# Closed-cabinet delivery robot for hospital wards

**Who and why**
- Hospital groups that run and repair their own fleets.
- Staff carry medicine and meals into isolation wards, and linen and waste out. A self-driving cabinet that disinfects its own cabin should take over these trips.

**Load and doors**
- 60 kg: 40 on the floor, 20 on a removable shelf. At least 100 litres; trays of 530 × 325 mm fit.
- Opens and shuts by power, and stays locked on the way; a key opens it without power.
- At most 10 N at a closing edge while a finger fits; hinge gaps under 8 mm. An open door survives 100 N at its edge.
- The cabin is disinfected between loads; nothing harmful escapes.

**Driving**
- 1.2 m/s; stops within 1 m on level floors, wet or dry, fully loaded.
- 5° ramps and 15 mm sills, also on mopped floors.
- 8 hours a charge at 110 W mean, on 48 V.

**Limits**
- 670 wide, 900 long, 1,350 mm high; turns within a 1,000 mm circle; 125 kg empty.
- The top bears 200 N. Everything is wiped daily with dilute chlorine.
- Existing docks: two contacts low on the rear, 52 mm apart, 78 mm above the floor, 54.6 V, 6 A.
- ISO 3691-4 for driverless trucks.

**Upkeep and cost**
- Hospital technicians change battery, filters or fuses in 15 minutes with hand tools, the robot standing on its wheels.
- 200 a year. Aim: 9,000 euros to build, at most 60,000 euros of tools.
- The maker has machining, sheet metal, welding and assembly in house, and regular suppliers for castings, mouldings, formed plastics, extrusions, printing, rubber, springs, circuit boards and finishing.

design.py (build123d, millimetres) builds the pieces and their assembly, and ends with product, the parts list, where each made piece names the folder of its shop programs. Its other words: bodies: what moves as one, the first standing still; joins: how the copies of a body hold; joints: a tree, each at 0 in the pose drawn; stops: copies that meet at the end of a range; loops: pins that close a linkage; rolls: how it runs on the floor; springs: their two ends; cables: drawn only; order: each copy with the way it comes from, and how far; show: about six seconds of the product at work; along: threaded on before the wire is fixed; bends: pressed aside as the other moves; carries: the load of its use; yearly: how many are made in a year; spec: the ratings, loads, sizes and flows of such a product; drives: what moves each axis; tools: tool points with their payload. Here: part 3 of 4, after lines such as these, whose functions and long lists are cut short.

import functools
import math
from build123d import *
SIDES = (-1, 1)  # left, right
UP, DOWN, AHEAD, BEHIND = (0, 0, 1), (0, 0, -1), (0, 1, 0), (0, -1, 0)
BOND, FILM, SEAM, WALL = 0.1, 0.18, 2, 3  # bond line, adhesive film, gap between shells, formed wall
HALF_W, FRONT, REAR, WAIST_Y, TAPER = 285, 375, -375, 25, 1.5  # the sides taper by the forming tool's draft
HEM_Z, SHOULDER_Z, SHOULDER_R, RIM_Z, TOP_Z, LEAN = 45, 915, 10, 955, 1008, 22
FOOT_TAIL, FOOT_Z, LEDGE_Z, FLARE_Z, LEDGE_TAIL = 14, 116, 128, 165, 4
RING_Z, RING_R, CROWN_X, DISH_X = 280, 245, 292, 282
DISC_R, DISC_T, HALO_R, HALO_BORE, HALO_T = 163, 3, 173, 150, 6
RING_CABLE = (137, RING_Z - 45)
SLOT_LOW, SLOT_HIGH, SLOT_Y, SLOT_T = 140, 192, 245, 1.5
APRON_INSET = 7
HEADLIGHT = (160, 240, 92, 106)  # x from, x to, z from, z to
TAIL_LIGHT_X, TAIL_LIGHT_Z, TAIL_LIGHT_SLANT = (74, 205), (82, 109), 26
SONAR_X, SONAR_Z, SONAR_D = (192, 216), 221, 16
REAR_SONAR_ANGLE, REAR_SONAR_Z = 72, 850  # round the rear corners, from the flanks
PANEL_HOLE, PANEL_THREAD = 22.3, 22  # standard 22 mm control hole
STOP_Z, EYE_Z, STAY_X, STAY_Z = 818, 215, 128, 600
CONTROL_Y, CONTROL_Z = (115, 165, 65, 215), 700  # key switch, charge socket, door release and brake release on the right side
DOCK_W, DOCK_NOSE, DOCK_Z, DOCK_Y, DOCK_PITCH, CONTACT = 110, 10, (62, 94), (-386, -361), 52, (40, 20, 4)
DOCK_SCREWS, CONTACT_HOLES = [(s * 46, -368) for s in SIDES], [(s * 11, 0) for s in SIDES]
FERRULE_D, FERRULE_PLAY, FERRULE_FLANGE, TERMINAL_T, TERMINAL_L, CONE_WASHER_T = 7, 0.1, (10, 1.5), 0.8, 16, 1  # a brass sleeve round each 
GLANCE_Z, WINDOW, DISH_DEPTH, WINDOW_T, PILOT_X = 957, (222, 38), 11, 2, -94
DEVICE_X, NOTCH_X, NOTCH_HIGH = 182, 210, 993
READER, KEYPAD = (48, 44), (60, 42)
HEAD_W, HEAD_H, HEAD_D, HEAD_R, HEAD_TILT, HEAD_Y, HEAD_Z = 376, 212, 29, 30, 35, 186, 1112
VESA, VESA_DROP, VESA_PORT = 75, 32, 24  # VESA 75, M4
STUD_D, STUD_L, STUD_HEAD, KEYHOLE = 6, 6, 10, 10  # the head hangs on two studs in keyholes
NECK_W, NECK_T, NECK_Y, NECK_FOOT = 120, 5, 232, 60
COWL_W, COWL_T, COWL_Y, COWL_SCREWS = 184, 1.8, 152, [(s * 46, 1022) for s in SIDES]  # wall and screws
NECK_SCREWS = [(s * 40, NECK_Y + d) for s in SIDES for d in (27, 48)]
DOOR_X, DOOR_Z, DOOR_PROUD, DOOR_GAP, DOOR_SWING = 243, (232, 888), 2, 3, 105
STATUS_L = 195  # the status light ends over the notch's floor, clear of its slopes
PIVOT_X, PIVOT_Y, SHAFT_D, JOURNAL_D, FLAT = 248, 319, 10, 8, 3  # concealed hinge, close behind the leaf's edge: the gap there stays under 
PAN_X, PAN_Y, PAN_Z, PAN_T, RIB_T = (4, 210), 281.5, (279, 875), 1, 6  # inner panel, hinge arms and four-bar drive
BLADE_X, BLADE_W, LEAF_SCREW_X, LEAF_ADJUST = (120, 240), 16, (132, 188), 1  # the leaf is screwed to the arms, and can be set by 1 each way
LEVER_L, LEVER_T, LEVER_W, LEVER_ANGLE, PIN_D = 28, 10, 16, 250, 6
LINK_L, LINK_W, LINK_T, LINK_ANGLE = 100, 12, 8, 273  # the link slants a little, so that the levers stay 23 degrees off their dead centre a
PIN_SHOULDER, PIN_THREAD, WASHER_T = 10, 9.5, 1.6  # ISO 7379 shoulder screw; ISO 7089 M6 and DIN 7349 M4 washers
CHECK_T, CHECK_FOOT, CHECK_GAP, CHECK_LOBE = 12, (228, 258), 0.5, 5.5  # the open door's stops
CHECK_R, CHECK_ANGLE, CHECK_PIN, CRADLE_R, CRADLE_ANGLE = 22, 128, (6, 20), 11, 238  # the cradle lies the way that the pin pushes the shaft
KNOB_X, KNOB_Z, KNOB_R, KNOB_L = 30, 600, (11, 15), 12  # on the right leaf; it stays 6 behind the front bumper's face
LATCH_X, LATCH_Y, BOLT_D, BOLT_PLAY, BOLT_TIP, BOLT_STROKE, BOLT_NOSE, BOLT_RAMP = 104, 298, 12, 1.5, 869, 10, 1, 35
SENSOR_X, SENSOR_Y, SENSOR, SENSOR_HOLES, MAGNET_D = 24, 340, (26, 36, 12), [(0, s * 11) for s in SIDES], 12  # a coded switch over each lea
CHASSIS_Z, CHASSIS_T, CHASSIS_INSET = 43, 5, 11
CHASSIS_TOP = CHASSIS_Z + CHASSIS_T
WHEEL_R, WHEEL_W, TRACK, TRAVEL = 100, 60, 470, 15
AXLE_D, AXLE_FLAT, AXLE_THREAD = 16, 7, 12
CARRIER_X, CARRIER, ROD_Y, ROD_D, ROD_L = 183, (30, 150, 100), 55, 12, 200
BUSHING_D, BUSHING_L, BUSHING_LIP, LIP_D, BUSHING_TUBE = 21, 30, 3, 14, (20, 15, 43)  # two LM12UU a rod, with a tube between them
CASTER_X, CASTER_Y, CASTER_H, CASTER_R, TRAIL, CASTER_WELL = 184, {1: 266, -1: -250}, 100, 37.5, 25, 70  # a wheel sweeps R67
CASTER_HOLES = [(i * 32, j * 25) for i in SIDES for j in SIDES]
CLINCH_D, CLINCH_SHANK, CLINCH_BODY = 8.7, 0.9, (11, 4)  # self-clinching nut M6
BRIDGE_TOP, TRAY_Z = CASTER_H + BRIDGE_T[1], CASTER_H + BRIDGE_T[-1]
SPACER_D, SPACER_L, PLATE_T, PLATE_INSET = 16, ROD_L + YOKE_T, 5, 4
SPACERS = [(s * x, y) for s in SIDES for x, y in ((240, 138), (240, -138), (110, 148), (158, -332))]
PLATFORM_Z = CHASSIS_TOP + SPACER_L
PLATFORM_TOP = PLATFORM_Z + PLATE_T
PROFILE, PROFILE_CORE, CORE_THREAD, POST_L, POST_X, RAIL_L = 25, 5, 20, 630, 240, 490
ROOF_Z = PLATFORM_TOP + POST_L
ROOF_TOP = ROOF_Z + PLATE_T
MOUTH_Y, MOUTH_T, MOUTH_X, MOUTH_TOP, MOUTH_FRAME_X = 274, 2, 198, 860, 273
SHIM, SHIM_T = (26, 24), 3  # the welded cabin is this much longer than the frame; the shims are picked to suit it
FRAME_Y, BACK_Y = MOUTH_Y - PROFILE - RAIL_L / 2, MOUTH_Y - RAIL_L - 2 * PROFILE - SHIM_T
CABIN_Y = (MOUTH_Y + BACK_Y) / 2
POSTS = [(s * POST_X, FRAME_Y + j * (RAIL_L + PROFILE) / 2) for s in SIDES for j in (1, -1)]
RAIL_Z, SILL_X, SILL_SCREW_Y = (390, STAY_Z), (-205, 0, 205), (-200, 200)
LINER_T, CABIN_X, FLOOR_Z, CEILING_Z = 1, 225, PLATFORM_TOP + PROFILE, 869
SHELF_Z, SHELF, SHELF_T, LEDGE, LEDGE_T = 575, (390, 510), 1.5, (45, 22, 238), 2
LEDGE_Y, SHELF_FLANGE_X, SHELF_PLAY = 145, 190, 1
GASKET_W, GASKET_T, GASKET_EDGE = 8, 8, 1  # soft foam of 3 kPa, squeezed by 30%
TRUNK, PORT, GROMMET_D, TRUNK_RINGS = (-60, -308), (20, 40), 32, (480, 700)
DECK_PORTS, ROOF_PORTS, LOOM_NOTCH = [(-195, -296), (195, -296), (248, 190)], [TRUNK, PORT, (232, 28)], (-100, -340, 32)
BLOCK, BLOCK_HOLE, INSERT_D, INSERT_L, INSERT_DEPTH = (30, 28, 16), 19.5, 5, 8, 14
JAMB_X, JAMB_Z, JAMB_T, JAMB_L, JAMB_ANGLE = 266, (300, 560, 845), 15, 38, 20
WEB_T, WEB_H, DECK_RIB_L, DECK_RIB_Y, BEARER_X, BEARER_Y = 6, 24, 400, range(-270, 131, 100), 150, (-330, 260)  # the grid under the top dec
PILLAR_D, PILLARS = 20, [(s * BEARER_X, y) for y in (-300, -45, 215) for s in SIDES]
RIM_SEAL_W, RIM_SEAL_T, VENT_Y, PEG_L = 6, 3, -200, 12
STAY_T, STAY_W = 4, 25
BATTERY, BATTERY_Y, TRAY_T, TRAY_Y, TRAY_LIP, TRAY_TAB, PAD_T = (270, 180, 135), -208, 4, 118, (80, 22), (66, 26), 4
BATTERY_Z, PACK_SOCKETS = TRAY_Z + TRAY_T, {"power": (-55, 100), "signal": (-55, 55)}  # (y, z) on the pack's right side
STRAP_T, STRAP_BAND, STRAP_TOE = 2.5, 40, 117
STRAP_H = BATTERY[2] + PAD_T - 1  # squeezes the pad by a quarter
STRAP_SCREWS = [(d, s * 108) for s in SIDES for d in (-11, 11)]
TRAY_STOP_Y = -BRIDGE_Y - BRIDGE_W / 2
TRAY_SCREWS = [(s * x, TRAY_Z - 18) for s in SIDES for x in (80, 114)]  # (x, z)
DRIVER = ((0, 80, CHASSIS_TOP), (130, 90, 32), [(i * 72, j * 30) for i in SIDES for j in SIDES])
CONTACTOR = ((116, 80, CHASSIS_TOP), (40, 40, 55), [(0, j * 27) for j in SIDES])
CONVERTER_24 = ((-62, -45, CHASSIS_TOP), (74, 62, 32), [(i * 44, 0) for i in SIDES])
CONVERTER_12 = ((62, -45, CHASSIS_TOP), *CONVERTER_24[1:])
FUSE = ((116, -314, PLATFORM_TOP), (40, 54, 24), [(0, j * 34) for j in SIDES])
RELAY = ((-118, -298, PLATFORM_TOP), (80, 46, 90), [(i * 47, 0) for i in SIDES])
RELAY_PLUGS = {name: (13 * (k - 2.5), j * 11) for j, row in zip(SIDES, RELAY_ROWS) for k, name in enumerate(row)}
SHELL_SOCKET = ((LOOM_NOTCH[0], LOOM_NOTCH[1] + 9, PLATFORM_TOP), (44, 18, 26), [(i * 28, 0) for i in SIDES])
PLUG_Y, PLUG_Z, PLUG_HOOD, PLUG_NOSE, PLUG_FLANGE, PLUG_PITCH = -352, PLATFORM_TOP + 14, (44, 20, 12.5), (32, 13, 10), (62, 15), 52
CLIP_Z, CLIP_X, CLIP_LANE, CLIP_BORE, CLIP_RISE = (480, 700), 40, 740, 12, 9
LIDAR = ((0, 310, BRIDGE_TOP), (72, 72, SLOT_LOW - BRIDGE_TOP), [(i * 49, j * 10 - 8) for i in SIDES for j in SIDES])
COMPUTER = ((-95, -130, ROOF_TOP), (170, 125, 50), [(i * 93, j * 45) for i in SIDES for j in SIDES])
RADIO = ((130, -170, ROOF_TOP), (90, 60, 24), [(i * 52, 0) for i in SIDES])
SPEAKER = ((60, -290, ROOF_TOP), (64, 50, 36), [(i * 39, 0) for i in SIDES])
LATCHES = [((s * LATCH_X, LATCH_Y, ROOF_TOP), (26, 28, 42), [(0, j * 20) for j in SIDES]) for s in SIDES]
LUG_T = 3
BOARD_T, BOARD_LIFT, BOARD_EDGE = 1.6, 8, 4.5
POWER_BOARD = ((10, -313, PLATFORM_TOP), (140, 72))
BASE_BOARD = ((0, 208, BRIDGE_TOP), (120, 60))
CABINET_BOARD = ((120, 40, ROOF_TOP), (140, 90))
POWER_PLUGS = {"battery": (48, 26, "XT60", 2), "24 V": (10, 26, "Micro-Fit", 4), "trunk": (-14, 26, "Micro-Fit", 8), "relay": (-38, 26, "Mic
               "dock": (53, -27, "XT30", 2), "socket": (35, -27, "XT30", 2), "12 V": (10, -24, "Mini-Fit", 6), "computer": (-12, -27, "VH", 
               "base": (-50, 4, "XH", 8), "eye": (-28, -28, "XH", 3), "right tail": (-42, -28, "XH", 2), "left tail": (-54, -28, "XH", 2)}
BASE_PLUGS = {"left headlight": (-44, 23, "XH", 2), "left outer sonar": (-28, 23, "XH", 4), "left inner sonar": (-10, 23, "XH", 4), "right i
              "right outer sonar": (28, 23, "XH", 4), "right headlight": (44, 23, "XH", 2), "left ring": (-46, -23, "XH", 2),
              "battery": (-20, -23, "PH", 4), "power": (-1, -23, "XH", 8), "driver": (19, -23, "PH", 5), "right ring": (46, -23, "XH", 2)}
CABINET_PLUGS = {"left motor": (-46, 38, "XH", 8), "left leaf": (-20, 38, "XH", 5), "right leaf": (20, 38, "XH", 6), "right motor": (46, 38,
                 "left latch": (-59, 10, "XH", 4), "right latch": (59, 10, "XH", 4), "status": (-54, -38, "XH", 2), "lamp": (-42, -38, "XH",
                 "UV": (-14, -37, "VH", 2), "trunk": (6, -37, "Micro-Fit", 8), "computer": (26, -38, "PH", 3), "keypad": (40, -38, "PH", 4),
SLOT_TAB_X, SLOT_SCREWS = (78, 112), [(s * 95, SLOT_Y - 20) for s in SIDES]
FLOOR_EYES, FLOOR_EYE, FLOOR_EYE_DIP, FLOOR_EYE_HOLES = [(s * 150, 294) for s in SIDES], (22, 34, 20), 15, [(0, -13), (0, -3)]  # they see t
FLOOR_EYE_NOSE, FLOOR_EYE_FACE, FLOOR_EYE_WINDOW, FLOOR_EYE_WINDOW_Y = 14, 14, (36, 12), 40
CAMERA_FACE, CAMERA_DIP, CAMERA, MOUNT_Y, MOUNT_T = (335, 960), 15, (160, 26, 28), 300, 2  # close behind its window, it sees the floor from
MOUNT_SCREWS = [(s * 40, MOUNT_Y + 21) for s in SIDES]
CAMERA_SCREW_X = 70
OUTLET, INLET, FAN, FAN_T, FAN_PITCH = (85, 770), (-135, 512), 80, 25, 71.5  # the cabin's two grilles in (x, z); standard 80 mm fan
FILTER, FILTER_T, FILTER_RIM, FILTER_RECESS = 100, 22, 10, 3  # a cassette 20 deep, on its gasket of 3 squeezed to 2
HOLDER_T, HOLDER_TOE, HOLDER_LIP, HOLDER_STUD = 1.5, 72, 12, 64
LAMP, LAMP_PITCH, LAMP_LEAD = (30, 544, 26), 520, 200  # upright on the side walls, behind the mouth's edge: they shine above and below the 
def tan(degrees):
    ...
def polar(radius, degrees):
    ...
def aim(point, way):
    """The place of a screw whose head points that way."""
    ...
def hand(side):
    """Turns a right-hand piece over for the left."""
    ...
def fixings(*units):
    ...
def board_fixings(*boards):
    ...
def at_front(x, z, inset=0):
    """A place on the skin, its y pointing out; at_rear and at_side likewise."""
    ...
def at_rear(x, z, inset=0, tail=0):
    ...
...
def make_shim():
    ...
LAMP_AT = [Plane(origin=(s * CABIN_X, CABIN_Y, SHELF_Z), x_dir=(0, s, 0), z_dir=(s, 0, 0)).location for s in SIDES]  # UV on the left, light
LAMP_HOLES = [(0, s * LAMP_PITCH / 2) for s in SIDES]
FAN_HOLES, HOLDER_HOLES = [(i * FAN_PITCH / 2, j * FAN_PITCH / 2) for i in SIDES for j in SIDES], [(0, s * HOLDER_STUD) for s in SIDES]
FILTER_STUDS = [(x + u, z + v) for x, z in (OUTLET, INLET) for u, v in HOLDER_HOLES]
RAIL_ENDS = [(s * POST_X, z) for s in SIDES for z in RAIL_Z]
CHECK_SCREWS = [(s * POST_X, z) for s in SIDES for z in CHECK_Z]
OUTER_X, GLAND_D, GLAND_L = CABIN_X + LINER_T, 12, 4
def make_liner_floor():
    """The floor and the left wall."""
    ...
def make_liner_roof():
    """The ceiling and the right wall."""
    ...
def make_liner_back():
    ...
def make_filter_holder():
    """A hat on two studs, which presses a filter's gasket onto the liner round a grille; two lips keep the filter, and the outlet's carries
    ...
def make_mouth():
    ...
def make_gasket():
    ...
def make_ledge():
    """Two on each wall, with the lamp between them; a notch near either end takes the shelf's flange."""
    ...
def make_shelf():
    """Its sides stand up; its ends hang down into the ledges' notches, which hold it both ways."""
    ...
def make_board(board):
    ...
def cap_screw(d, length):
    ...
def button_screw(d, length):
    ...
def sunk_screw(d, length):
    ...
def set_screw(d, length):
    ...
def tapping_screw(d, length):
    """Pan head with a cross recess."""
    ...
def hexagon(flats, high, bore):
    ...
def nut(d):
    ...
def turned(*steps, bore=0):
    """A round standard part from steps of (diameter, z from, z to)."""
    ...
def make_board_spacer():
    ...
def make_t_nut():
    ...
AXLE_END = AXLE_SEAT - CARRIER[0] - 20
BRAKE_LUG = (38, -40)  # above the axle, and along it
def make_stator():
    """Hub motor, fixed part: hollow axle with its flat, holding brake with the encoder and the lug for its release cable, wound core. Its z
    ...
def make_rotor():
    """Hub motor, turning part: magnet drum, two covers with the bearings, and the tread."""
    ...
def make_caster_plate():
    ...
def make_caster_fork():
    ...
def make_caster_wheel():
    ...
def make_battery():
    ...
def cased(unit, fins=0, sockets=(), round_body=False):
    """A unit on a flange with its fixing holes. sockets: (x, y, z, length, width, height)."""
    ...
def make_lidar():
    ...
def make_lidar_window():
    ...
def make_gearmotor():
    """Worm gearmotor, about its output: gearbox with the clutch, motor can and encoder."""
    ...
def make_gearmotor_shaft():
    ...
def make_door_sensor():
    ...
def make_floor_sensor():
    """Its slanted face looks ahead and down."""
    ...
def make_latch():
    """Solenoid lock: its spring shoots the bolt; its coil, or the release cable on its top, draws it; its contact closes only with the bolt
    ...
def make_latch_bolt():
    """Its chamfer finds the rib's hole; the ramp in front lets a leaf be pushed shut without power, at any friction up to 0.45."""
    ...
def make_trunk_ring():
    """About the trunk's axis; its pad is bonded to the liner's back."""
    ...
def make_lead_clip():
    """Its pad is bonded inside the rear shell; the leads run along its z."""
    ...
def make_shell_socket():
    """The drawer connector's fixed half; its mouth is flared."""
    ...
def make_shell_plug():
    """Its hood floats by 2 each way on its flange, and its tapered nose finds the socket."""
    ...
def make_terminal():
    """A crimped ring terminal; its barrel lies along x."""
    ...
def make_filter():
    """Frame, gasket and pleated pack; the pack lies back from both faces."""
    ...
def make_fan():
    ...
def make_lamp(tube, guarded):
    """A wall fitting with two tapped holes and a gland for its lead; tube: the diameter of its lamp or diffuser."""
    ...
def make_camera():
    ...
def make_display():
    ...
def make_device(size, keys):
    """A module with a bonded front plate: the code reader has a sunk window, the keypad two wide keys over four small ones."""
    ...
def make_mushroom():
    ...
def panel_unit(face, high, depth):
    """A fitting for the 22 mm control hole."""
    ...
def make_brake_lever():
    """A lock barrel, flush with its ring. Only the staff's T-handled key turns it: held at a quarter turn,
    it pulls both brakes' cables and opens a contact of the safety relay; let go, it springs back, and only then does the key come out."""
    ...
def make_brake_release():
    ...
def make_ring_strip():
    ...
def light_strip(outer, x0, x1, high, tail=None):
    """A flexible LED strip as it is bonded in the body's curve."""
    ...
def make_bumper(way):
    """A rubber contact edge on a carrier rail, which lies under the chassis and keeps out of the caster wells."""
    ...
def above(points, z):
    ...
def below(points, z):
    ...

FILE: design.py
def outboard(side, x, z):
    """A place on the wheels' axis or the rings': its z points outboard and its y up."""
    return Plane(origin=(side * x, 0, z), x_dir=(0, side, 0), z_dir=(side, 0, 0)).location


def upright(y):
    """Stands a piece that is drawn in (x, z) with its face at y, its thickness toward the rear."""
    return Pos(0, y) * Rot(90, 0, 0)


def lever_tip(side, centre):
    tip = centre + polar(LEVER_L, LEVER_ANGLE)
    return side * tip.X, tip.Y


LEVER_TOP = LEVER_Z + LEVER_T
LINK_Z = LEVER_TOP + WASHER_T + 0.1
PINS = [lever_tip(s, at) for s in SIDES for at in (CRANK, PIVOT)]
LEVER_AT = [Pos(s * at.X, at.Y, LEVER_Z) * turned_to(s, LEVER_ANGLE - 180) for s in SIDES for at in (CRANK, PIVOT)]
CASTER_BOLTS = [(x + u, y + v) for x, y in CASTERS for u, v in CASTER_HOLES]
UNITS = (DRIVER, CONTACTOR, CONVERTER_24, CONVERTER_12, LIDAR, FUSE, RELAY, SHELL_SOCKET, COMPUTER, RADIO, SPEAKER, *LATCHES)
BOARDS = (BASE_BOARD, POWER_BOARD, CABINET_BOARD)
PANEL_AT = [STOP_AT, EYE_AT * Pos(0, 0, -0.15), *SWITCH_AT]
LEAF_SCREWS = [aim((s * x, PAN_Y, SHAFT_Z + z), BEHIND) for s in SIDES for z in PIN_Z for x in LEAF_SCREW_X]
LAMP_SCREWS = [at * Pos(*hole, LINER_T) for at in LAMP_AT for hole in LAMP_HOLES]
DISH_AT = at_fascia(0) * Pos(0, 0, FILM - DISH_DEPTH)
DEVICE_AT = [at_fascia(s * DEVICE_X) * Pos(0, 0, BOND) for s in SIDES]
TAIL_MID = sum(TAIL_LIGHT_Z) / 2
BAY_Y = BACK_Y - LINER_T
FILTER_AT = [Pos(x, 0, z) * upright(BAY_Y) for x, z in (OUTLET, INLET)]
FAN_AT = FILTER_AT[0] * Pos(0, 0, FILTER_T + HOLDER_T)
# on each sleeve's flange: a ring terminal (the outer two), a conical washer and the nut
FERRULE_AT = [Plane(origin=(at.position.X, DOCK_Y[1], at.position.Z), x_dir=(1, 0, -1), z_dir=AHEAD).location for at in CONTACT_SCREWS]
TERMINAL_AT = [at * Pos(0, 0, FERRULE_FLANGE[1]) for at in FERRULE_AT[::3]]
CONE_WASHER_AT = [at * Pos(0, 0, FERRULE_FLANGE[1] + TERMINAL_T * (k % 3 == 0)) for k, at in enumerate(FERRULE_AT)]
CLIP_AT = [*[at_rear(LOOM_NOTCH[0], z, GLUED) for z in CLIP_Z], at_rear(CLIP_X, CLIP_LANE, GLUED) * Rot(0, 90, 0)]

if __name__ == "__main__":
    bridge_screw = button_screw(4, 8)
    bush = turned((15, 0, BUSH_FLANGE), (BUSH_D, -PLATE_T, 0), bore=JOURNAL_D + 0.03)
    grommet = turned((GROMMET_D + 8, -2, 0), (GROMMET_D, 0, PLATE_T), (GROMMET_D + 8, PLATE_T, PLATE_T + 2), bore=GROMMET_D - 6)
    insert, bushing = turned((INSERT_D, -INSERT_L, 0), bore=4), ring(BUSHING_D - 0.02, ROD_D + 0.04, BUSHING_L)
    stator, rotor, carrier, rod, yoke, sleeve = make_stator(), make_rotor(), make_carrier(), make_rod(), make_yoke(), make_sleeve()
    buffer, spring, spacer, rail, sill, bushing_tube = make_buffer(), make_spring(), make_spacer(), make_rail(), make_sill(), make_bushing_tube()
    front_post, rear_post, top_rib, bottom_rib, door_check = make_post(True), make_post(False), make_door_rib(True), make_door_rib(False), make_door_check()
    latch, latch_bolt, trunk_ring = make_latch(), make_latch_bolt(), make_trunk_ring()
    caster_plate, caster_fork, caster_wheel = make_caster_plate(), make_caster_fork(), make_caster_wheel()
    panel, arm, shaft, lever, link = make_door_panel(), make_hinge_arm(), make_door_shaft(), make_lever(), make_link()
    gearmotor, gearmotor_shaft, door_sensor, t_nut = make_gearmotor(), make_gearmotor_shaft(), make_door_sensor(), make_t_nut()
    insert_block, shell_block, jamb_block, pillar, stay = make_block(True), make_block(False), make_jamb_block(), make_pillar(), make_stay()
    halo, disc, ring_strip, ledge, contact, board_spacer = make_halo(), make_disc(), make_ring_strip(), make_ledge(), make_contact(), make_board_spacer()
    headlight = light_strip(APRON_INSET, HEADLIGHT[0] + 3, HEADLIGHT[1] - 8, 9)
    tail_strip = light_strip(WALL + 2.4, TAIL_LIGHT_X[0] + 26, TAIL_LIGHT_X[1] - 10, 10, FOOT_TAIL)
    sonar, panel_nut = turned((SONAR_D + 4, BOND, 1.4), (SONAR_D, -22, BOND)), hexagon(27, 5, PANEL_THREAD)
    link_pin = turned((10, PIN_SHOULDER, PIN_SHOULDER + 4.5), (PIN_D - 0.04, 0, PIN_SHOULDER), (5, -PIN_THREAD, 0))

    hinge_pin, check_pin = ring(CROSS_PIN_D, 1.8, 16), ring(CHECK_PIN[0], 3.6, CHECK_PIN[1])
    axle_washer, washer, lamp_washer, leaf_washer = ring(24, 13, 2.5), ring(12, 6.4, WASHER_T), ring(9, 4.3, 0.8), ring(12, 4.3, WASHER_T)
    clinch_nut = turned((CLINCH_D, -CLINCH_SHANK, 0), (CLINCH_BODY[0], 0, CLINCH_BODY[1]), bore=6)
    stud = turned((STUD_HEAD, STUD_L, STUD_L + 3), (STUD_D, 0, STUD_L), (4, -10, 0))
    bracket, collar_block, shim, deck_rib, bearer, rim_seal = make_bracket(), make_collar_block(), make_shim(), make_deck_rib(), make_bearer(), make_rim_seal()
    floor_sensor, magnet = make_floor_sensor(), turned((MAGNET_D, -RIB_T, 0))
    contact_sleeve, ring_terminal, cone_washer = make_contact_sleeve(), make_terminal(), ring(9, 4.3, CONE_WASHER_T)
    cassette, filter_holder, clinch_stud, lead_clip = make_filter(), make_filter_holder(), turned((4, 0, 10)), make_lead_clip()
    assembly = Compound(children=[
        # chassis and casters
        Pos(0, 0, CHASSIS_Z) * make_chassis(),  # Chassis-1
        make_bridge(1),  # Front bridge-1
        make_bridge(-1),  # Rear bridge-1
        *[at * caster_plate for at in above(CASTERS, CASTER_H)],  # Caster plate
        *[at * caster_fork for at in above(CASTERS, CASTER_H)],  # Caster fork
        *[aim((x, y - TRAIL, CASTER_R), (1, 0, 0)) * caster_wheel for x, y in CASTERS],  # Caster wheel
        *[at * cap_screw(6, 16) for at in below(CASTER_BOLTS, CASTER_H - 3)],  # Caster screw
        *[at * clinch_nut for at in above(CASTER_BOLTS[:8], BRIDGE_TOP) + above(CASTER_BOLTS[8:], TRAY_Z)],  # Caster nut
        # drive modules
        *[Pos(s * CARRIER_X, 0, WHEEL_R) * turned_to(s, 0) * carrier for s in SIDES],  # Carrier
        *[at * bushing for at in above(RODS, LOWER_BUSHING_Z) + above(RODS, UPPER_BUSHING_Z)],  # Linear bushing
        *[at * bushing_tube for at in above(RODS, LOWER_BUSHING_Z + BUSHING_L)],  # Bushing tube
        *[outboard(s, TRACK / 2, WHEEL_R) * stator for s in SIDES],  # Hub motor stator
        *[outboard(s, TRACK / 2, WHEEL_R) * rotor for s in SIDES],  # Hub motor wheel
        *[outboard(s, CARRIER_X - CARRIER[0] / 2 - 2.5, WHEEL_R) * axle_washer for s in SIDES],  # Axle washer
        *[aim((s * (CARRIER_X - CARRIER[0] / 2 - 2.5), 0, WHEEL_R), (-s, 0, 0)) * nut(12) for s in SIDES],  # Axle nut
        *[Pos(s * CARRIER_X, 0, WHEEL_R + AXLE_FLAT + 20) * set_screw(6, 20) for s in SIDES],  # Axle set screw
        *[at * rod for at in above(RODS, CHASSIS_TOP)],  # Guide rod
        *[at * buffer for at in above(RODS, CHASSIS_TOP) + above(RODS, UPPER_BUFFER_Z)],  # Buffer
        *[at * spring for at in above(RODS, CARRIER_TOP)],  # Spring
        *[at * sleeve for at in above(RODS, YOKE_Z)],  # Spring sleeve
        *[Pos(s * CARRIER_X, 0, YOKE_Z) * yoke for s in SIDES],  # Yoke
        *[at * sunk_screw(6, 20) for at in above(RODS, PLATFORM_Z)],  # Yoke screw
        *[at * button_screw(6, 16) for at in below(RODS + SPACERS, CHASSIS_Z)],  # Chassis screw
        # supply and base electrics
        Pos(0, BATTERY_Y, TRAY_Z) * make_tray(),  # Battery tray-1
        Pos(0, BATTERY_Y, BATTERY_Z) * make_battery(),  # Battery-1
        Pos(0, BATTERY_Y, BATTERY_Z + STRAP_H - PAD_T) * make_pad(),  # Battery pad-1
        Pos(0, BATTERY_Y, BATTERY_Z) * make_strap(),  # Battery strap-1
        *[Pos(0, BATTERY_Y) * at * button_screw(4, 6) for at in above(STRAP_SCREWS, BATTERY_Z + STRAP_T)],  # Strap screw
        *[aim((x, TRAY_STOP_Y - TRAY_T, z), BEHIND) * button_screw(4, 10) for x, z in TRAY_SCREWS],  # Tray screw
        Pos(DRIVER[0]) * cased(DRIVER, 9, [(0, -48, 14, 110, 10, 16)]),  # Motor driver-1
        Pos(CONTACTOR[0]) * cased(CONTACTOR, 0, [(0, s * 9, 58, 9, 9, 8) for s in SIDES], True),  # Contactor-1
        Pos(FUSE[0]) * cased(FUSE, 0, [(x, y, 27, 9, 9, 8) for x, y in ((0, -17), (-10, 17), (10, 17))]),  # Main fuse-1
        Pos(CONVERTER_24[0]) * cased(CONVERTER_24, 6, [(33.5, 0, 34, 7, 20, 6)]),  # Converter 24 V-1
        Pos(CONVERTER_12[0]) * cased(CONVERTER_12, 6, [(33.5, 0, 34, 7, 20, 6)]),  # Converter 12 V-1
        Pos(RELAY[0]) * cased(RELAY, 0, [(*at, 93, 11, 16, 8) for at in RELAY_PLUGS.values()]),  # Safety relay-1
        Pos(SHELL_SOCKET[0]) * make_shell_socket(),  # Shell socket-1
        Pos(LIDAR[0]) * make_lidar(),  # Lidar-1
        Pos(LIDAR[0]) * Pos(0, 0, LIDAR[1][2] + 12.5) * make_lidar_window(),  # Lidar window-1
        *[Pos(x, y, unit[0][2] + LUG_T) * bridge_screw for unit in UNITS for x, y in fixings(unit)],  # Unit screw
        *[at * board_spacer for board in BOARDS for at in above(board_fixings(board), board[0][2])],  # Board spacer
        Pos(POWER_BOARD[0]) * Pos(0, 0, BOARD_LIFT) * make_board(POWER_BOARD),  # Power board-1
        Pos(BASE_BOARD[0]) * Pos(0, 0, BOARD_LIFT) * make_board(BASE_BOARD),  # Base board-1
        Pos(CABINET_BOARD[0]) * Pos(0, 0, BOARD_LIFT) * make_board(CABINET_BOARD),  # Cabinet board-1
        *[at * button_screw(3, 6) for board in BOARDS for at in above(board_fixings(board), board[0][2] + BOARD_LIFT + BOARD_T)],  # Board screw
        make_dock_block(),  # Dock block-1
        *[Pos(at.position) * Rot(90, 0, 0) * contact for at in CONTACT_AT],  # Dock contact
        *[at * Pos(0, 0, CONTACT[2]) * sunk_screw(4, 40) for at in CONTACT_SCREWS],  # Contact screw
        *[at * contact_sleeve for at in FERRULE_AT],  # Contact sleeve
        *[at * ring_terminal for at in TERMINAL_AT],  # Ring terminal
        *[at * cone_washer for at in CONE_WASHER_AT],  # Contact washer
        *[at * Pos(0, 0, CONE_WASHER_T) * nut(4) for at in CONE_WASHER_AT],  # Contact nut
        *[at * button_screw(4, 10) for at in below(DOCK_SCREWS, CHASSIS_Z)],  # Dock screw
        make_slot_roof(),  # Slot roof-1
        *[at * button_screw(4, 6) for at in above(SLOT_SCREWS, BRIDGE_TOP + SLOT_T)],  # Slot screw
        *[at * floor_sensor for at in above(FLOOR_EYES, SLOT_HIGH + SLOT_T)],  # Floor sensor
        *[at * button_screw(3, 8) for at in below(FLOOR_EYE_SCREWS, SLOT_HIGH)],  # Floor sensor screw
        # frame
        *[at * spacer for at in above(SPACERS, CHASSIS_TOP)],  # Spacer
        Pos(0, 0, PLATFORM_Z) * make_platform(),  # Scanner deck-1
        *[at * button_screw(6, 16) for at in above(SPACERS + YOKE_SCREWS, PLATFORM_TOP)],  # Deck screw
        *[Pos(x, RAIL_L / 2 + FRAME_Y, PLATFORM_TOP + PROFILE / 2) * Rot(90, 0, 0) * sill for x in SILL_X],  # Sill
        *[at * t_nut for at in above(SILL_SCREWS, PLATFORM_TOP + 2)],  # Slot nut
        *[at * button_screw(5, 12) for at in below(SILL_SCREWS, PLATFORM_Z)],  # Sill screw
        *[at * front_post for at in above(POSTS[::2], PLATFORM_TOP)],  # Front post
        *[at * rear_post for at in above(POSTS[1::2], PLATFORM_TOP)],  # Rear post
        *[at * button_screw(6, 20) for at in below(POSTS, PLATFORM_Z) + above(POSTS, ROOF_TOP)],  # Post screw
        *[Pos(x, RAIL_L / 2 + FRAME_Y, z) * Rot(90, 0, 0) * rail for x, z in RAIL_ENDS],  # Rail
        *[aim((x, MOUTH_Y + MOUTH_T, z), AHEAD) * button_screw(6, 40) for x, z in RAIL_ENDS],  # Rail screw
        *[aim((x, BAY_Y - STAY_T * (z == STAY_Z), z), BEHIND) * button_screw(6, 45) for x, z in RAIL_ENDS],  # Back screw
        *[Pos(x, BACK_Y + SHIM_T / 2, z) * hand(x) * OUTWARD * shim for x, z in RAIL_ENDS],  # Shim
        *[Pos(0, 0, STAY_Z) * hand(s) * stay for s in SIDES],  # Stay
        Pos(0, 0, ROOF_Z) * make_roof(),  # Roof plate-1
        *[at * grommet for at in above(DECK_PORTS, PLATFORM_Z) + above(ROOF_PORTS, ROOF_Z)],  # Grommet
        # cabin
        make_liner_floor(),  # Liner floor-1
        make_liner_roof(),  # Liner roof-1
        upright(BACK_Y) * make_liner_back(),  # Liner back-1
        upright(MOUTH_Y + MOUTH_T) * make_mouth(),  # Mouth frame-1
        upright(MOUTH_Y + MOUTH_T + GASKET_T) * make_gasket(),  # Door gasket-1
        *[Pos(s * CABIN_X, CABIN_Y + j * LEDGE_Y, SHELF_Z) * turned_to(s, 0) * ledge for s in SIDES for j in SIDES],  # Ledge
        Pos(0, CABIN_Y, SHELF_Z) * make_shelf(),  # Shelf-1
        LAMP_AT[0] * make_lamp(16, True),  # UV lamp-1
        LAMP_AT[1] * make_lamp(14, False),  # Cabin lamp-1
        *[at * lamp_washer for at in LAMP_SCREWS],  # Lamp washer
        *[at * Pos(0, 0, 0.8) * button_screw(4, 8) for at in LAMP_SCREWS],  # Lamp screw
        *[aim((x, BACK_Y, z), BEHIND) * clinch_stud for x, z in FILTER_STUDS],  # Filter stud
        *[at * cassette for at in FILTER_AT],  # Filter
        *[at * filter_holder for at in FILTER_AT],  # Filter holder
        *[aim((x, BAY_Y - HOLDER_T, z), BEHIND) * nut(4) for x, z in FILTER_STUDS],  # Filter nut
        FAN_AT * make_fan(),  # Fan-1
        *[FAN_AT * at * button_screw(4, 35) for at in below(FAN_HOLES, -HOLDER_T)],  # Fan screw
        *[FAN_AT * at * nut(4) for at in above(FAN_HOLES, FAN_T)],  # Fan nut
        *[Pos(*TRUNK, z) * trunk_ring for z in TRUNK_RINGS],  # Trunk ring
        # doors and their drives
        make_door(-1),  # Left door-1
        make_door(1),  # Right door-1
        *[Pos(0, 0, PAN_MID) * hand(s) * panel for s in SIDES],  # Door panel
        *[Pos(0, 0, PAN_Z[0] + RIB_T / 2) * hand(s) * bottom_rib for s in SIDES],  # Bottom rib
        *[Pos(0, 0, PAN_Z[1] - RIB_T / 2) * hand(s) * top_rib for s in SIDES],  # Top rib
        upright(PAN_Y) * make_door_lip(),  # Door lip-1
        at_front(KNOB_X, KNOB_Z, -DOOR_PROUD - BOND) * OUTWARD * make_door_knob(),  # Door knob-1
        *[Pos(0, 0, SHAFT_Z + z) * hand(s) * arm for s in SIDES for z in PIN_Z],  # Hinge arm
        *[at * leaf_washer for at in LEAF_SCREWS],  # Leaf washer
        *[at * Pos(0, 0, WASHER_T) * button_screw(4, 12) for at in LEAF_SCREWS],  # Leaf screw
        *[Pos(*PIVOTS[s > 0], SHAFT_Z) * turned_to(s, LEVER_ANGLE - 180) * shaft for s in SIDES],  # Door shaft
        *[Pos(*PIVOTS[s > 0], SHAFT_Z + z) * turned_to(s, LEVER_ANGLE - 180) * OUTWARD * Pos(0, 0, -8) * hinge_pin for s in SIDES for z in PIN_Z],  # Hinge pin
        *[Pos(0, 0, z) * hand(s) * door_check for s in SIDES for z in CHECK_Z],  # Door check
        *[Pos(s * CHECK_AT.X, CHECK_AT.Y, z - CHECK_T / 2) * check_pin for s in SIDES for z in CHECK_Z],  # Check pin
        *[aim((x, MOUTH_Y - PROFILE, z), BEHIND) * washer for x, z in CHECK_SCREWS],  # Check washer
        *[aim((x, MOUTH_Y - PROFILE - WASHER_T, z), BEHIND) * button_screw(6, 40) for x, z in CHECK_SCREWS],  # Check screw
        *[Pos(at) * latch for at, _, _ in LATCHES],  # Latch
        *[Pos(at) * latch_bolt for at, _, _ in LATCHES],  # Latch bolt
        *[at * bush for at in above(PIVOTS, PLATFORM_TOP) + below(PIVOTS, ROOF_Z)],  # Pivot bush
        *[at * gearmotor for at in above(CRANKS, ROOF_Z)],  # Door motor
        *[Pos(*CRANKS[s > 0], ROOF_Z) * turned_to(s, LEVER_ANGLE - 180) * gearmotor_shaft for s in SIDES],  # Door motor shaft
        *[at * sunk_screw(4, 12) for at in above(MOTOR_SCREWS, ROOF_TOP)],  # Motor screw
        *[at * lever for at in LEVER_AT],  # Lever
        *[at * aim((FLAT + 5, 0, LEVER_T / 2), (1, 0, 0)) * set_screw(4, 5) for at in LEVER_AT],  # Lever set screw
        *[Pos(*lever_tip(s, (PIVOT + CRANK) / 2), LINK_Z) * turned_to(s, LINK_ANGLE - 270) * link for s in SIDES],  # Link
        *[at * washer for at in above(PINS, LEVER_TOP)],  # Link washer
        *[at * link_pin for at in above(PINS, LEVER_TOP)],  # Link pin
        *[at * door_sensor for at in above(SENSOR_AT, ROOF_Z)],  # Door sensor
        *[at * button_screw(3, 16) for at in below(SENSOR_SCREWS, ROOF_Z - SENSOR[2])],  # Sensor screw
        *[at * magnet for at in above(SENSOR_AT, PAN_Z[1])],  # Door magnet
        # top bay and head
        Pos(COMPUTER[0]) * cased(COMPUTER, 12, [(x, s * 63, 20, 15, 4, 12) for x in range(-60, 61, 24) for s in SIDES]),  # Computer-1
        Pos(RADIO[0]) * cased(RADIO, 0, [(-30, -18, 60, 9, 9, 76), (30, -18, 60, 9, 9, 76), (0, 30, 12, 16, 4, 13)]),  # Radio-1
        Pos(SPEAKER[0]) * cased(SPEAKER, 8),  # Speaker-1
        make_camera_mount(),  # Camera mount-1
        *[at * button_screw(4, 8) for at in above(MOUNT_SCREWS, ROOF_TOP + MOUNT_T)],  # Mount screw
        CAMERA_AT * make_camera(),  # Depth camera-1
        *[CAMERA_AT * aim((s * CAMERA_SCREW_X, 0, -MOUNT_T), DOWN) * button_screw(4, 8) for s in SIDES],  # Camera screw
        make_neck(),  # Neck-1
        *[at * cap_screw(6, 20) for at in above(NECK_SCREWS, ROOF_TOP + NECK_T)],  # Neck screw
        *[at * nut(6) for at in below(NECK_SCREWS, ROOF_Z)],  # Neck nut
        HEAD * aim((0, VESA_DROP, -NECK_T), DOWN) * turned((VESA_PORT + 3, 0, 1.5), (VESA_PORT, -NECK_T, 0), bore=VESA_PORT - 4),  # Neck bush-1
        HEAD * make_housing(),  # Screen housing-1
        HEAD * make_display(),  # Display-1
        HEAD * Pos(0, 0, HEAD_D + BOND) * make_bezel(),  # Bezel-1
        *[HEAD * at * button_screw(4, 16) for at in below(VESA_HOLES[:2], -NECK_T)],  # Display screw
        *[HEAD * at * stud for at in below(VESA_HOLES[2:], 0)],  # Display stud
        make_cowl(),  # Neck cover-1
        *[aim((x, NECK_Y - 5, z), BEHIND) * cap_screw(4, 10) for x, z in COWL_SCREWS],  # Cover screw
        # shells
        make_rear_shell(),  # Rear shell-1
        make_side_shell(-1),  # Left shell-1
        make_side_shell(1),  # Right shell-1
        make_surround(),  # Door surround-1
        make_apron(),  # Apron-1
        Pos(0, 0, SLOT_LOW - WALL) * make_slot_floor(),  # Slot floor-1
        make_collar(),  # Collar-1
        make_deck(),  # Top deck-1
        Pos(0, 0, RIM_Z - SEAM - BOND) * make_vent(),  # Vent strip-1
        make_fascia(),  # Fascia-1
        *[Pos(0, y, TOP_Z - WALL - BOND) * Rot(90, 0, 0) * deck_rib for y in DECK_RIB_Y],  # Deck rib
        *[Pos(s * BEARER_X, 0, TOP_Z - WALL - BOND) * FROM_SIDE.location * bearer for s in SIDES],  # Deck bearer
        *[Pos(0, 0, RIM_Z - RIM_SEAL_T / 2) * hand(s) * rim_seal for s in SIDES],  # Rim seal
        Pos(0, 0, TOP_Z) * make_neck_seal(),  # Neck seal-1
        *[at * insert_block for at in APRON_BLOCKS],  # Foot block
        *[at * shell_block for at in RING_BLOCKS + ROOF_BLOCKS + SIDE_FEET + APRON_ENDS],  # Shell block
        *[at * collar_block for at in COLLAR_BLOCKS],  # Collar block
        *[at * bracket for at in BRACKETS],  # Shell bracket
        *[Pos(0, 0, z) * hand(s) * jamb_block for s in SIDES for z in JAMB_Z],  # Jamb block
        *[at * pillar for at in above(PILLARS, ROOF_TOP)],  # Pillar
        *[at * insert for at in below(block_screws(APRON_BLOCKS) + DOCK_SCREWS, CHASSIS_TOP) + below(PILLARS, ROOF_TOP)],  # Insert
        *[aim((s * JAMB_X, MOUTH_Y + MOUTH_T, z), BEHIND) * insert for s in SIDES for z in JAMB_Z],  # Insert
        *[at * button_screw(4, 16) for at in below(block_screws(APRON_BLOCKS), CHASSIS_Z - 4)],  # Bumper screw
        *[at * button_screw(4, 16) for at in below(block_screws(BRACKETS), CHASSIS_Z - 4) + below(PILLARS[:2], ROOF_Z)],  # Foot screw
        *[at * button_screw(4, 8) for at in below(BUMPER_SCREWS, CHASSIS_Z - 4)],  # Corner screw
        *[at * Pos(0, -BLOCK_HOLE, BLOCK[2]) * cap_screw(4, 22) for at in ROOF_BLOCKS + COLLAR_BLOCKS],  # Block screw
        *[at * aim((0, -BLOCK_HOLE, 0), DOWN) * cap_screw(4, 22) for at in APRON_ENDS],  # Block screw
        *[aim((s * JAMB_X, MOUTH_Y, z), BEHIND) * button_screw(4, 10) for s in SIDES for z in JAMB_Z],  # Jamb screw
        *[at * tapping_screw(2.9, 9.5) for at in JAMB_AT],  # Surround screw
        *[at * set_screw(4, PEG_L) for at in below(PILLARS[2:], ROOF_TOP - 4)],  # Pillar peg
        *[at * set_screw(4, PEG_L) for at in below(block_screws(SIDE_FEET), CHASSIS_Z) + below(block_screws(RING_BLOCKS), PLATFORM_Z)],  # Shell peg
        *[at * button_screw(4, 10) for at in STAY_AT + HEM_AT],  # Stay screw
        make_bumper(1),  # Front bumper-1
        make_bumper(-1),  # Rear bumper-1
        # lights, windows and controls
        *[outboard(s, DISH_X + BOND, RING_Z) * halo for s in SIDES],  # Ring diffuser
        *[outboard(s, DISH_X + BOND, RING_Z) * Rot(0, 0, s * 72) * ring_strip for s in SIDES],  # Ring light
        *[outboard(s, DISH_X + BOND + HALO_T, RING_Z) * disc for s in SIDES],  # Disc
        make_light_band(),  # Light band-1
        *[Pos(0, 0, sum(HEADLIGHT[2:]) / 2) * hand(s) * headlight for s in SIDES],  # Headlight
        make_tail_lens(-1),  # Left tail lens-1
        make_tail_lens(1),  # Right tail lens-1
        *[Pos(0, 0, TAIL_MID) * hand(s) * tail_strip for s in SIDES],  # Tail light
        Pos(0, 0, STATUS_Z) * light_strip(-2 - BOND, -STATUS_L / 2, STATUS_L / 2, 8),  # Status light-1
        *[at * sonar for at in SONAR_AT],  # Sonar
        *[at * sonar for at in REAR_SONAR_AT],  # Rear sonar
        DISH_AT * make_window(),  # Camera window-1
        DISH_AT * Pos(PILOT_X, 0, WINDOW_T) * turned((10, 0, 1.5), (8, -12, 0)),  # Pilot lamp-1
        DEVICE_AT[0] * make_device(READER, False),  # Code reader-1
        DEVICE_AT[1] * make_device(KEYPAD, True),  # Keypad-1
        STOP_AT * panel_unit(30, 8, 48),  # Stop switch-1
        STOP_AT * make_mushroom(),  # Stop button-1

        EYE_AT * panel_unit(28, 2.5, 30),  # Docking eye-1
        SWITCH_AT[0] * panel_unit(28, 2, 34),  # Key switch-1
        SWITCH_AT[1] * panel_unit(28, 2, 34),  # Charge socket-1
        SWITCH_AT[2] * panel_unit(28, 2, 34),  # Door release-1
        SWITCH_AT[3] * make_brake_release(),  # Brake release-1
        SWITCH_AT[3] * make_brake_lever(),  # Brake lever-1
        *[at * Pos(0, 0, -WALL - 5) * panel_nut for at in PANEL_AT],  # Panel nut
        make_plug_block(),  # Plug block-1
        PLUG_AT * make_shell_plug(),  # Shell plug-1
        *[PLUG_AT * at * tapping_screw(2.9, 9.5) for at in above(PLUG_HOLES, LUG_T)],  # Plug screw
        *[at * lead_clip for at in CLIP_AT],  # Lead clip
    ])


# ================================================================ harness
def lead(d, colour, *points, end="frame"):
    """A cable along straight runs, its corners rounded to 3.5 diameters; the last point lies on the body end."""
    points = [Vector(p) for p in points]
    ways = [(b - a).normalized() for a, b in zip(points, points[1:])]
    runs = [(b - a).length / (1 if k in (0, len(ways) - 1) else 2) for k, (a, b) in enumerate(zip(points, points[1:]))]
    through = [(points[0], ways[0])]
    for k in range(1, len(ways)):
        cut = min(3.5 * d * tan(max(ways[k - 1].get_angle(ways[k]), 20) / 2), runs[k - 1] - 0.2, runs[k] - 0.2)
        through += [(points[k] - ways[k - 1] * cut, ways[k - 1]), (points[k] + ways[k] * cut, ways[k])]
    through.append((points[-1], ways[-1]))
    return {"d": d, "finish": f"{colour} plastic",
            "through": [[end if k == len(through) - 1 else "frame", [round(v, 2) for v in p], [round(v, 3) for v in w]] for k, (p, w) in enumerate(through)]}


def rise(point, z):
    """From a socket that faces up, to that height."""
    x, y, _ = point
    return [tuple(point), (x, y, z)]


def drop(point, z):
    return rise(point, z)[::-1]


def plug(board, plugs, name, along=0):
    (x, y, z), (u, v, *_) = board[0], plugs[name]
    return x + u + along, y + v, z + BOARD_LIFT + BOARD_T


def on(unit, *offset):
    return tuple(Vector(unit[0]) + Vector(offset))


def behind(place, depth, run):
    """From the back of a fitting, straight inward."""
    return [(place * Pos(0, 0, -d)).position for d in (depth, depth + run)]


power, base, cabinet = (functools.partial(plug, *pair) for pair in ((POWER_BOARD, POWER_PLUGS), (BASE_BOARD, BASE_PLUGS), (CABINET_BOARD, CABINET_PLUGS)))
HANDS = ((-1, "left"), (1, "right"))
BAY_LANE, LOFT_LANE = ROOF_TOP + 72, CEILING_Z + 11  # in the top bay, over the liner
SONAR_NAMES = ("left inner", "left outer", "right inner", "right outer")


def trunk(dx, dy, z):
    return TRUNK[0] + dx, TRUNK[1] + dy, z


def port(dx, dy, name, z):
    """Up through the roof plate's port to a socket of the cabinet board."""
    return [(PORT[0] + dx, PORT[1] + dy, LOFT_LANE), (PORT[0] + dx, PORT[1] + dy, z), *drop(cabinet(name), z)]


def terminal(x, z=150):
    return drop(on(DRIVER, x, -48, 22), z)


def relay(name, z):
    return rise(on(RELAY, *RELAY_PLUGS[name], 97), z)


def in_port(centre, k):
    """The k-th place in a grommet: one cable in its middle, eight round it."""
    return tuple(Vector(centre) + polar(9 * (k > 0), 45 * k))[:2]


def lane(k):
    return PLATFORM_Z - 28 - 8 * k


def down(side, k, z):
    """From that height in the rear bay down through the scanner deck."""
    return [(*in_port(DECK_PORTS[side > 0], k), v) for v in (z, lane(k))]


def forward(side, k, z):
    """The same, and on past the battery."""
    return [*down(side, k, z), (side * 152, -105, lane(k))]


def pack(name, along, run):
    """Out of one of the battery's sockets."""
    y, z = PACK_SOCKETS[name]
    return [(BATTERY[0] / 2 + 6 + x, BATTERY_Y + y + along, BATTERY_Z + z) for x in (0, run)]


def flank(y, k, z):
    """Down the right side, outside the rails, and through the scanner deck."""
    return [(264, y, 630), (264, y, 360), *[(*in_port(DECK_PORTS[2], k), v) for v in (310, z)]]


def hood(dx, way, z):
    """From that height into the rear shell's plug: from above (1), or from below (-1) through the deck's notch."""
    return drop((PLUG_AT * Pos(dx, -way * PLUG_HOOD[1] / 2, 8)).position, z)


def clipped(k, z):
    """From that height down the rear shell, in the k-th place of its clips, to the plug."""
    x, y, _ = (CLIP_AT[0] * Pos(Vector(0, -CLIP_RISE) + polar(3, 90 * k))).position
    return [(x, y, z), (x, y, CLIP_Z[0] - 60), *hood(7 * (k - 1), 1, PLUG_Z + 60)]


def shell_socket(k, z):
    return rise(on(SHELL_SOCKET, 7 * (k - 2.5), 0, SHELL_SOCKET[1][2]), z)


def computer(x, side, run, *z):
    """Into a socket on the computer's front (1) or rear (-1)."""
    x, y, socket_z = on(COMPUTER, x, side * 65, 20)
    return [*[(x, y + side * run, v) for v in z], (x, y + side * run, socket_z), (x, y, socket_z)]


def harness():
    key, socket, unlock, release = SWITCH_AT
    cables = [
        lead(6, "red", *pack("power", -9, 12), *[(*in_port(DECK_PORTS[1], 4), z) for z in (BATTERY_Z + PACK_SOCKETS["power"][1], 335)], *drop(on(FUSE, 0, -17, 31), 335)),
        lead(6, "red", *rise(on(FUSE, 10, 17, 31), 345), *forward(1, 2, 345), *drop(on(CONTACTOR, 0, 9, 62), lane(2))),
        lead(6, "red", *rise(on(CONTACTOR, 0, -9, 62), 150), *terminal(8)),
        lead(6, "black", *pack("power", 9, 24), (152, -105, 190), (110, -20, 190), *terminal(-8, 190)),
        lead(4, "red", *rise(on(FUSE, -10, 17, 31), 320), *drop(power("battery", 3.6), 320)),
        lead(4, "black", *pack("power", 0, 44), *down(1, 3, 357)[::-1], *drop(power("battery", -3.6), 357)),
        lead(4, "grey", *pack("signal", 0, 24), (152, -105, 172), (60, 0, 178), *drop(base("battery"), 178)),
        lead(7, "orange", *rise(power("12 V"), 425), *forward(-1, 0, 425), *drop(on(CONVERTER_12, 33.5, 0, 37), lane(0))),
        lead(6, "yellow", *rise(power("24 V"), 416), *forward(-1, 1, 416), *drop(on(CONVERTER_24, 33.5, 0, 37), lane(1))),
        lead(5, "grey", *rise(power("base"), 408), *forward(-1, 2, 408), (-10, 0, lane(2)), *drop(base("power"), lane(2))),
        lead(4, "grey", *rise(base("driver"), 170), *terminal(22, 170)),
        lead(6, "yellow", *relay("power", 386), *drop(power("relay"), 386)),
        lead(4, "yellow", *relay("driver", 382), *forward(-1, 3, 382), *terminal(-22, lane(3))),
        lead(3.5, "yellow", *relay("contactor", 378), *forward(-1, 4, 378), *drop(on(CONTACTOR, 12, 0, 55), lane(4))),
        *[lead(d, "yellow", *shell_socket(k, 384), *relay(name, 384)[::-1]) for k, (d, name) in enumerate(((4.5, "stop"), (3, "left sonar"), (3, "right sonar")))],
        *[lead(3, colour, *shell_socket(k, z), *drop(power(name), z)) for k, colour, name, z in ((3, "grey", "eye", 318), (4, "white", "right tail", 312), (5, "white", "left tail", 306))],
        # the rear shell's own loom
        lead(4.5, "yellow", *rise((STOP_AT * Pos(0, 9.5, -40)).position, STOP_Z - 36), (-40, -352, CLIP_LANE + 22), *clipped(1, CLIP_LANE + 16)),
        lead(3, "yellow", *behind(REAR_SONAR_AT[0], 22, 12), (-150, -330, REAR_SONAR_Z - 50), *clipped(0, CLIP_LANE)),
        lead(3, "yellow", *behind(REAR_SONAR_AT[1], 22, 12), (150, -335, REAR_SONAR_Z - 50), *[(CLIP_AT[2] * Pos(0, -CLIP_RISE, z)).position for z in (-60, 60)], *clipped(2, CLIP_LANE)),
        lead(3, "grey", *behind(EYE_AT, 30, 14), *hood(8, -1, EYE_Z)),
        lead(3, "yellow", *relay("rear bumper", 400), *down(-1, 7, 400), (-185, -325, 120), *drop((*BUMPER_LEADS[0], CHASSIS_TOP + 2), 70)),
        lead(3, "yellow", *relay("front bumper", 394), *forward(-1, 5, 394), (-72, -20, lane(5)), (-72, 150, lane(5)), (-66, 150, 108), (-66, 318, 108), (-50, 342, 112),
             *drop((*BUMPER_LEADS[1], CHASSIS_TOP + 2), 100)),
        lead(5, "yellow", *relay("lidar", 387), *forward(-1, 6, 387), (-66, -20, lane(6)), (-66, 160, lane(6)), (-66, 160, 115), (-66, 265, 115), on(LIDAR, -35.5, -45, 11)),
        lead(5, "blue", on(LIDAR, 35.5, -45, 11), (66, 265, 115), (66, 160, 115), (66, 160, lane(8)), (66, -60, lane(8)), *forward(-1, 8, 436)[::-1], trunk(-5, 6, 436),
             trunk(-5, 6, BAY_LANE - 8), *computer(12, -1, 40, BAY_LANE - 8)),
        *[lead(3, colour, *[(TERMINAL_AT[s > 0] * Pos(TERMINAL_L + x, 0, 2)).position for x in (0, run)], (90, -346, z), (184 - 3 * s, -346, z), (192, -323 + 2 * s, 135),
               *down(1, k, top)[::-1], *drop(power("dock", 2.5 * s), top)) for s, colour, k, run, z, top in ((1, "red", 5, 7, 62, 312), (-1, "black", 6, 15, 56, 318))],
        lead(8, "black", *rise(power("trunk"), 445), trunk(-5, -5, 445), trunk(-5, -5, BAY_LANE), (20, -230, BAY_LANE), *drop(cabinet("trunk"), BAY_LANE)),
        lead(5, "red", *rise(power("computer"), 454), trunk(5, -6, 454), trunk(5, -6, BAY_LANE - 14), *computer(60, -1, 40, BAY_LANE - 14)),
        lead(4, "grey", *behind(key, 34, 16), (234, CONTROL_Y[0], 660), *flank(150, 5, 222), (158, 110, 222), (158, -105, 155), *pack("signal", 9, 34)[::-1]),
        lead(5, "red", *behind(socket, 34, 15), (233, CONTROL_Y[1], 660), *flank(170, 4, lane(0)), (150, 120, lane(0)), *forward(1, 0, 328)[::-1], *drop(power("socket"), 328)),
        lead(3, "yellow", *behind(release, 34, 14), (233, CONTROL_Y[3], 660), *flank(200, 3, lane(1)), (146, 140, lane(1)), *forward(1, 1, 404)[::-1], *relay("brake release", 404)[::-1]),
        lead(3, "grey", *rise((FAN_AT * Pos(0, FAN / 2, FAN_T / 2)).position, LOFT_LANE), (OUTLET[0], -200, LOFT_LANE), (PORT[0], -20, LOFT_LANE), *port(0, -9, "fan", 945)),
        lead(2.5, "white", (0, FRONT + BOND, STATUS_Z + 0.5), (0, 240, STATUS_Z + 0.5), (PORT[0], 120, LOFT_LANE), *port(0, 0, "status", 934)),
        lead(6, "black", *behind(HEAD * Pos(0, VESA_DROP), -8, 44), (0, 178, BAY_LANE - 10), *computer(60, 1, 44, BAY_LANE - 10)),
        lead(4, "blue", *[(CAMERA_AT * Pos(-CAMERA[0] / 2 - x, 0, CAMERA[1] / 2)).position for x in (5, 44)], *computer(-12, 1, 60, BAY_LANE - 7)),
        lead(3.5, "black", *behind(DEVICE_AT[0], 14, 24), (-176, 150, 945), *computer(-36, 1, 50)),
        lead(3, "grey", *behind(DEVICE_AT[1], 14, 24), (176, 200, 955), *drop(cabinet("keypad"), 955)),
        lead(2.5, "grey", *behind(DISH_AT * Pos(PILOT_X, 0), 10, 12), (-88, 290, 953), (-88, 120, 953), *drop(cabinet("pilot"), 953)),
        lead(4, "grey", *rise(cabinet("computer"), 958), *computer(36, 1, 36, 958)),
        lead(5, "blue", on(RADIO, 0, 32, 12), on(RADIO, 0, 70, 12), (20, -17, 926), *computer(12, 1, 48)),
        lead(2.5, "black", on(SPEAKER, 0, 24, 20), on(SPEAKER, 0, 50, 20), *computer(36, -1, 22)),
    ]
    for at, name in zip(SONAR_AT, SONAR_NAMES):
        cables.append(lead(3, "grey", *behind(at, 22, 20), *drop(base(f"{name} sonar"), SONAR_Z)))
    for s, name in HANDS:
        axle, lug = (s * (TRACK / 2 + AXLE_END), 0, WHEEL_R), (s * (TRACK / 2 + BRAKE_LUG[1]), 0, WHEEL_R + BRAKE_LUG[0])
        (eye_x, eye_y), eye_z, sensor_z = FLOOR_EYES[s > 0], SLOT_HIGH + SLOT_T + FLOOR_EYE[2] / 2, ROOF_Z - SENSOR[2] / 2
        riser, eye_lane = (ROOF_PORTS[2][0] + 4 * s, ROOF_PORTS[2][1]), PLATFORM_Z - 17 + 3 * s
        cables += [
            lead(7, "black", *terminal(s * 42, 155)[::-1], (s * 92, 4, 155), (s * 92, 0, WHEEL_R), axle, end=f"{name} carrier"),
            # the two pull cables of each release
            lead(4, "black", (release * Pos(0, 9.5, 3 * s - 23)).position, *flank(212 + 3 * s, 1 + (s < 0), 200 - 5 * s), (170, 180, 200 - 5 * s), (s * 135, 90 + 20 * (s > 0), 200 - 5 * s),
                 (s * 135, 0, 170), (s * 135, 0, lug[2]), lug, end=f"{name} carrier"),
            lead(4, "black", (unlock * Pos(0, -9.5, 3 * s - 25)).position, (258 + 3 * s, CONTROL_Y[2], 750), (*riser, 840), (*riser, BAY_LANE + 4), (s * LATCH_X, 190, BAY_LANE + 4),
                 *drop(on(LATCHES[s > 0], 0, 0, 48), BAY_LANE + 4)),
            lead(3, "white", *behind(LAMP_AT[s > 0] * Pos(0, LAMP_LEAD), -GLAND_L, -12), (s * 241, CABIN_Y, LOFT_LANE), *port(9 * s, 0, "lamp" if s > 0 else "UV", 940 + 2 * s)),
            lead(3, "white", at_front(s * 175, sum(HEADLIGHT[2:]) / 2, APRON_INSET + 2).position, (s * 172, 334, sum(HEADLIGHT[2:]) / 2), (s * 160, 326, 119), (s * 100, 290, 119), (s * 74, 262, 119),
                 (s * 74, 205, 119), (s * 74, 205, 150), *drop(base(f"{name} headlight"), 150)),
            lead(3, "white", *behind(at_rear(s * 122, TAIL_MID, WALL + 4.4, FOOT_TAIL) * OUTWARD, 0, 20), (s * 120, -353, 140), *hood(4 * s - 4, -1, 170)),
            lead(3, "white", (s * (DISH_X + 3), *RING_CABLE), (s * 262, *RING_CABLE), (s * 262, 160, RING_CABLE[1] + 5), (s * 200, 165, RING_CABLE[1] + 5), *drop(base(f"{name} ring"), RING_CABLE[1] + 5)),
            lead(3, "yellow", (eye_x, eye_y + FLOOR_EYE_NOSE - FLOOR_EYE[1], eye_z), (eye_x, eye_y - 60, eye_z), (s * 90, 190, eye_z + 8), (s * 80, 130, eye_z + 8), (100, 60, eye_lane),
                 (152, -105, eye_lane), *[(*in_port(DECK_PORTS[1], 7 + (s > 0)), z) for z in (eye_lane, 394 - 6 * s)], *relay(f"{name} floor", 394 - 6 * s)[::-1]),
            lead(5, "black", (s * CRANK.X, CRANK.Y - 107, ROOF_Z - 18), (s * CRANK.X, 80, LOFT_LANE), (s * 180, 62, LOFT_LANE), *port(5 * s, 7, f"{name} motor", 950)),
            lead(4, "black", on(LATCHES[s > 0], -s * 8, -13, 30), on(LATCHES[s > 0], -s * 8, -100, 30), (s * 96, 150, ROOF_TOP + 42), *drop(cabinet(f"{name} latch"), ROOF_TOP + 42)),
            lead(3.5, "grey", (s * SENSOR_X, SENSOR_Y - SENSOR[1] / 2, sensor_z), (s * SENSOR_X, 200, sensor_z), (PORT[0] + 24 * s, 50, LOFT_LANE - 4), *port(6 * s, -7, f"{name} leaf", 930))]
    return cables


# ================================================================ product
def n(name, *numbers):
    """Names of copies: by number, or a range of numbers."""
    return [f"{name}-{k}" for item in numbers or (1,) for k in (item if isinstance(item, range) else [item])]


def upto(name, count):
    return n(name, range(1, count + 1))


def pair(name, k):
    """The two copies of the left (1) or right (2) side."""
    return n(name, 2 * k - 1, 2 * k)


def four(name, k):
    return pair(name, 2 * k - 1) + pair(name, 2 * k)


def put(names, way, travel):
    return {"put": names, "from": [round(v, 4) for v in way], "travel": travel}


def put_by(names, *moves):
    return {"put": names, "path": [[round(v, 4) for v in move] for move in moves]}


def group(name, way, travel, *steps):
    return [{"group": name, "steps": list(steps)}, put([f"@{name}"], way, travel)]


def group_by(name, moves, *steps):
    return [{"group": name, "steps": list(steps)}, put_by([f"@{name}"], *moves)]


def normal(place, sign=1):
    return tuple(Plane(place).z_dir * sign)


def made(folder, material, finish):
    return {"folder": folder, "material": material, "finish": finish}


def bought(name, finish, grams, *threads, **more):
    return {"bought": name, "finish": finish, "grams": grams, **({"threads": list(threads)} if threads else {}), **more}


def thread(male, d, pitch, start, end):
    return {"male": male, "d": d, "pitch": pitch, "from": list(start), "to": list(end)}


def tapped_m4(points, z0, z1):
    return [thread(False, 4, 0.7, (x, y, z0), (x, y, z1)) for x, y in points]


WHITE, GREY, BLACK, MASK, FRAME_PAINT = "#e9e7e2 plastic", "#6f7173 plastic", "#17181b plastic", "#1d6b3a plastic", "dark grey paint"
STEEL, FRAME_STEEL, ALLOY, SHEET_ALLOY, STAINLESS = "mild steel S235", "structural steel S355", "aluminium 6061-T6", "aluminium 5052-H32", "stainless steel 304"
HUB_MOTOR = "hub motor 200 x 60, 48 V 350 W, 9 N m, with encoder and 9 N m holding brake with cable release"
CASTER = "twin-wheel swivel castor 75, 80 kg"
GEARMOTOR = "worm gear motor 24 V 12 W, 5 rpm, 3 N m, 60 mA without load, with encoder and a magnetic clutch that slips at 6 N m and is free without power"
LATCH = "solenoid bolt lock 24 V 6 W, stroke 10, spring-locked, with a keyed ramp bolt 12, bolt contact and cable release"
RELEASE = "key-operated quarter-turn cable release 22 mm, spring return, with two pull cables and 2 NC contacts, 24 V"
SCANNER, STOP = "safety lidar 24 V 4 W, 270 degrees, protective fields to 3 m, switched by an input, two OSSD outputs", "emergency stop switch 22 mm, 2 NC, 24 V 6 A"
PANEL_MALE = thread(True, PANEL_THREAD, 1, (0, 0, 0), (0, 0, -14))

PIECES = {
    "Chassis": made("chassis", FRAME_STEEL, FRAME_PAINT), "Front bridge": made("front_bridge", STEEL, FRAME_PAINT), "Rear bridge": made("rear_bridge", FRAME_STEEL, FRAME_PAINT),
    "Carrier": made("carrier", "steel C45", "blackened steel"), "Guide rod": made("guide_rod", "hardened shaft steel", "steel"), "Yoke": made("yoke", ALLOY, "aluminium"),
    "Bushing tube": made("bushing_tube", ALLOY, "aluminium"),
    "Spring": made("spring", "spring steel", "steel"), "Spring sleeve": made("spring_sleeve", "PA6", "white plastic"), "Buffer": made("buffer", "rubber NR", "black rubber"),
    "Battery tray": made("battery_tray", STEEL, FRAME_PAINT), "Battery strap": made("battery_strap", STEEL, FRAME_PAINT), "Battery pad": made("battery_pad", "foam", "black rubber"),
    "Power board": made("power_board", "FR4", MASK), "Base board": made("base_board", "FR4", MASK), "Cabinet board": made("cabinet_board", "FR4", MASK),
    "Dock block": made("dock_block", "ABS V0", GREY), "Dock contact": made("dock_contact", "copper", "nickel"), "Slot roof": made("slot_roof", SHEET_ALLOY, "#e9e7e2 paint"),
    "Spacer": made("spacer", ALLOY, "aluminium"), "Scanner deck": made("scanner_deck", ALLOY, "aluminium"), "Roof plate": made("roof_plate", ALLOY, "aluminium"),
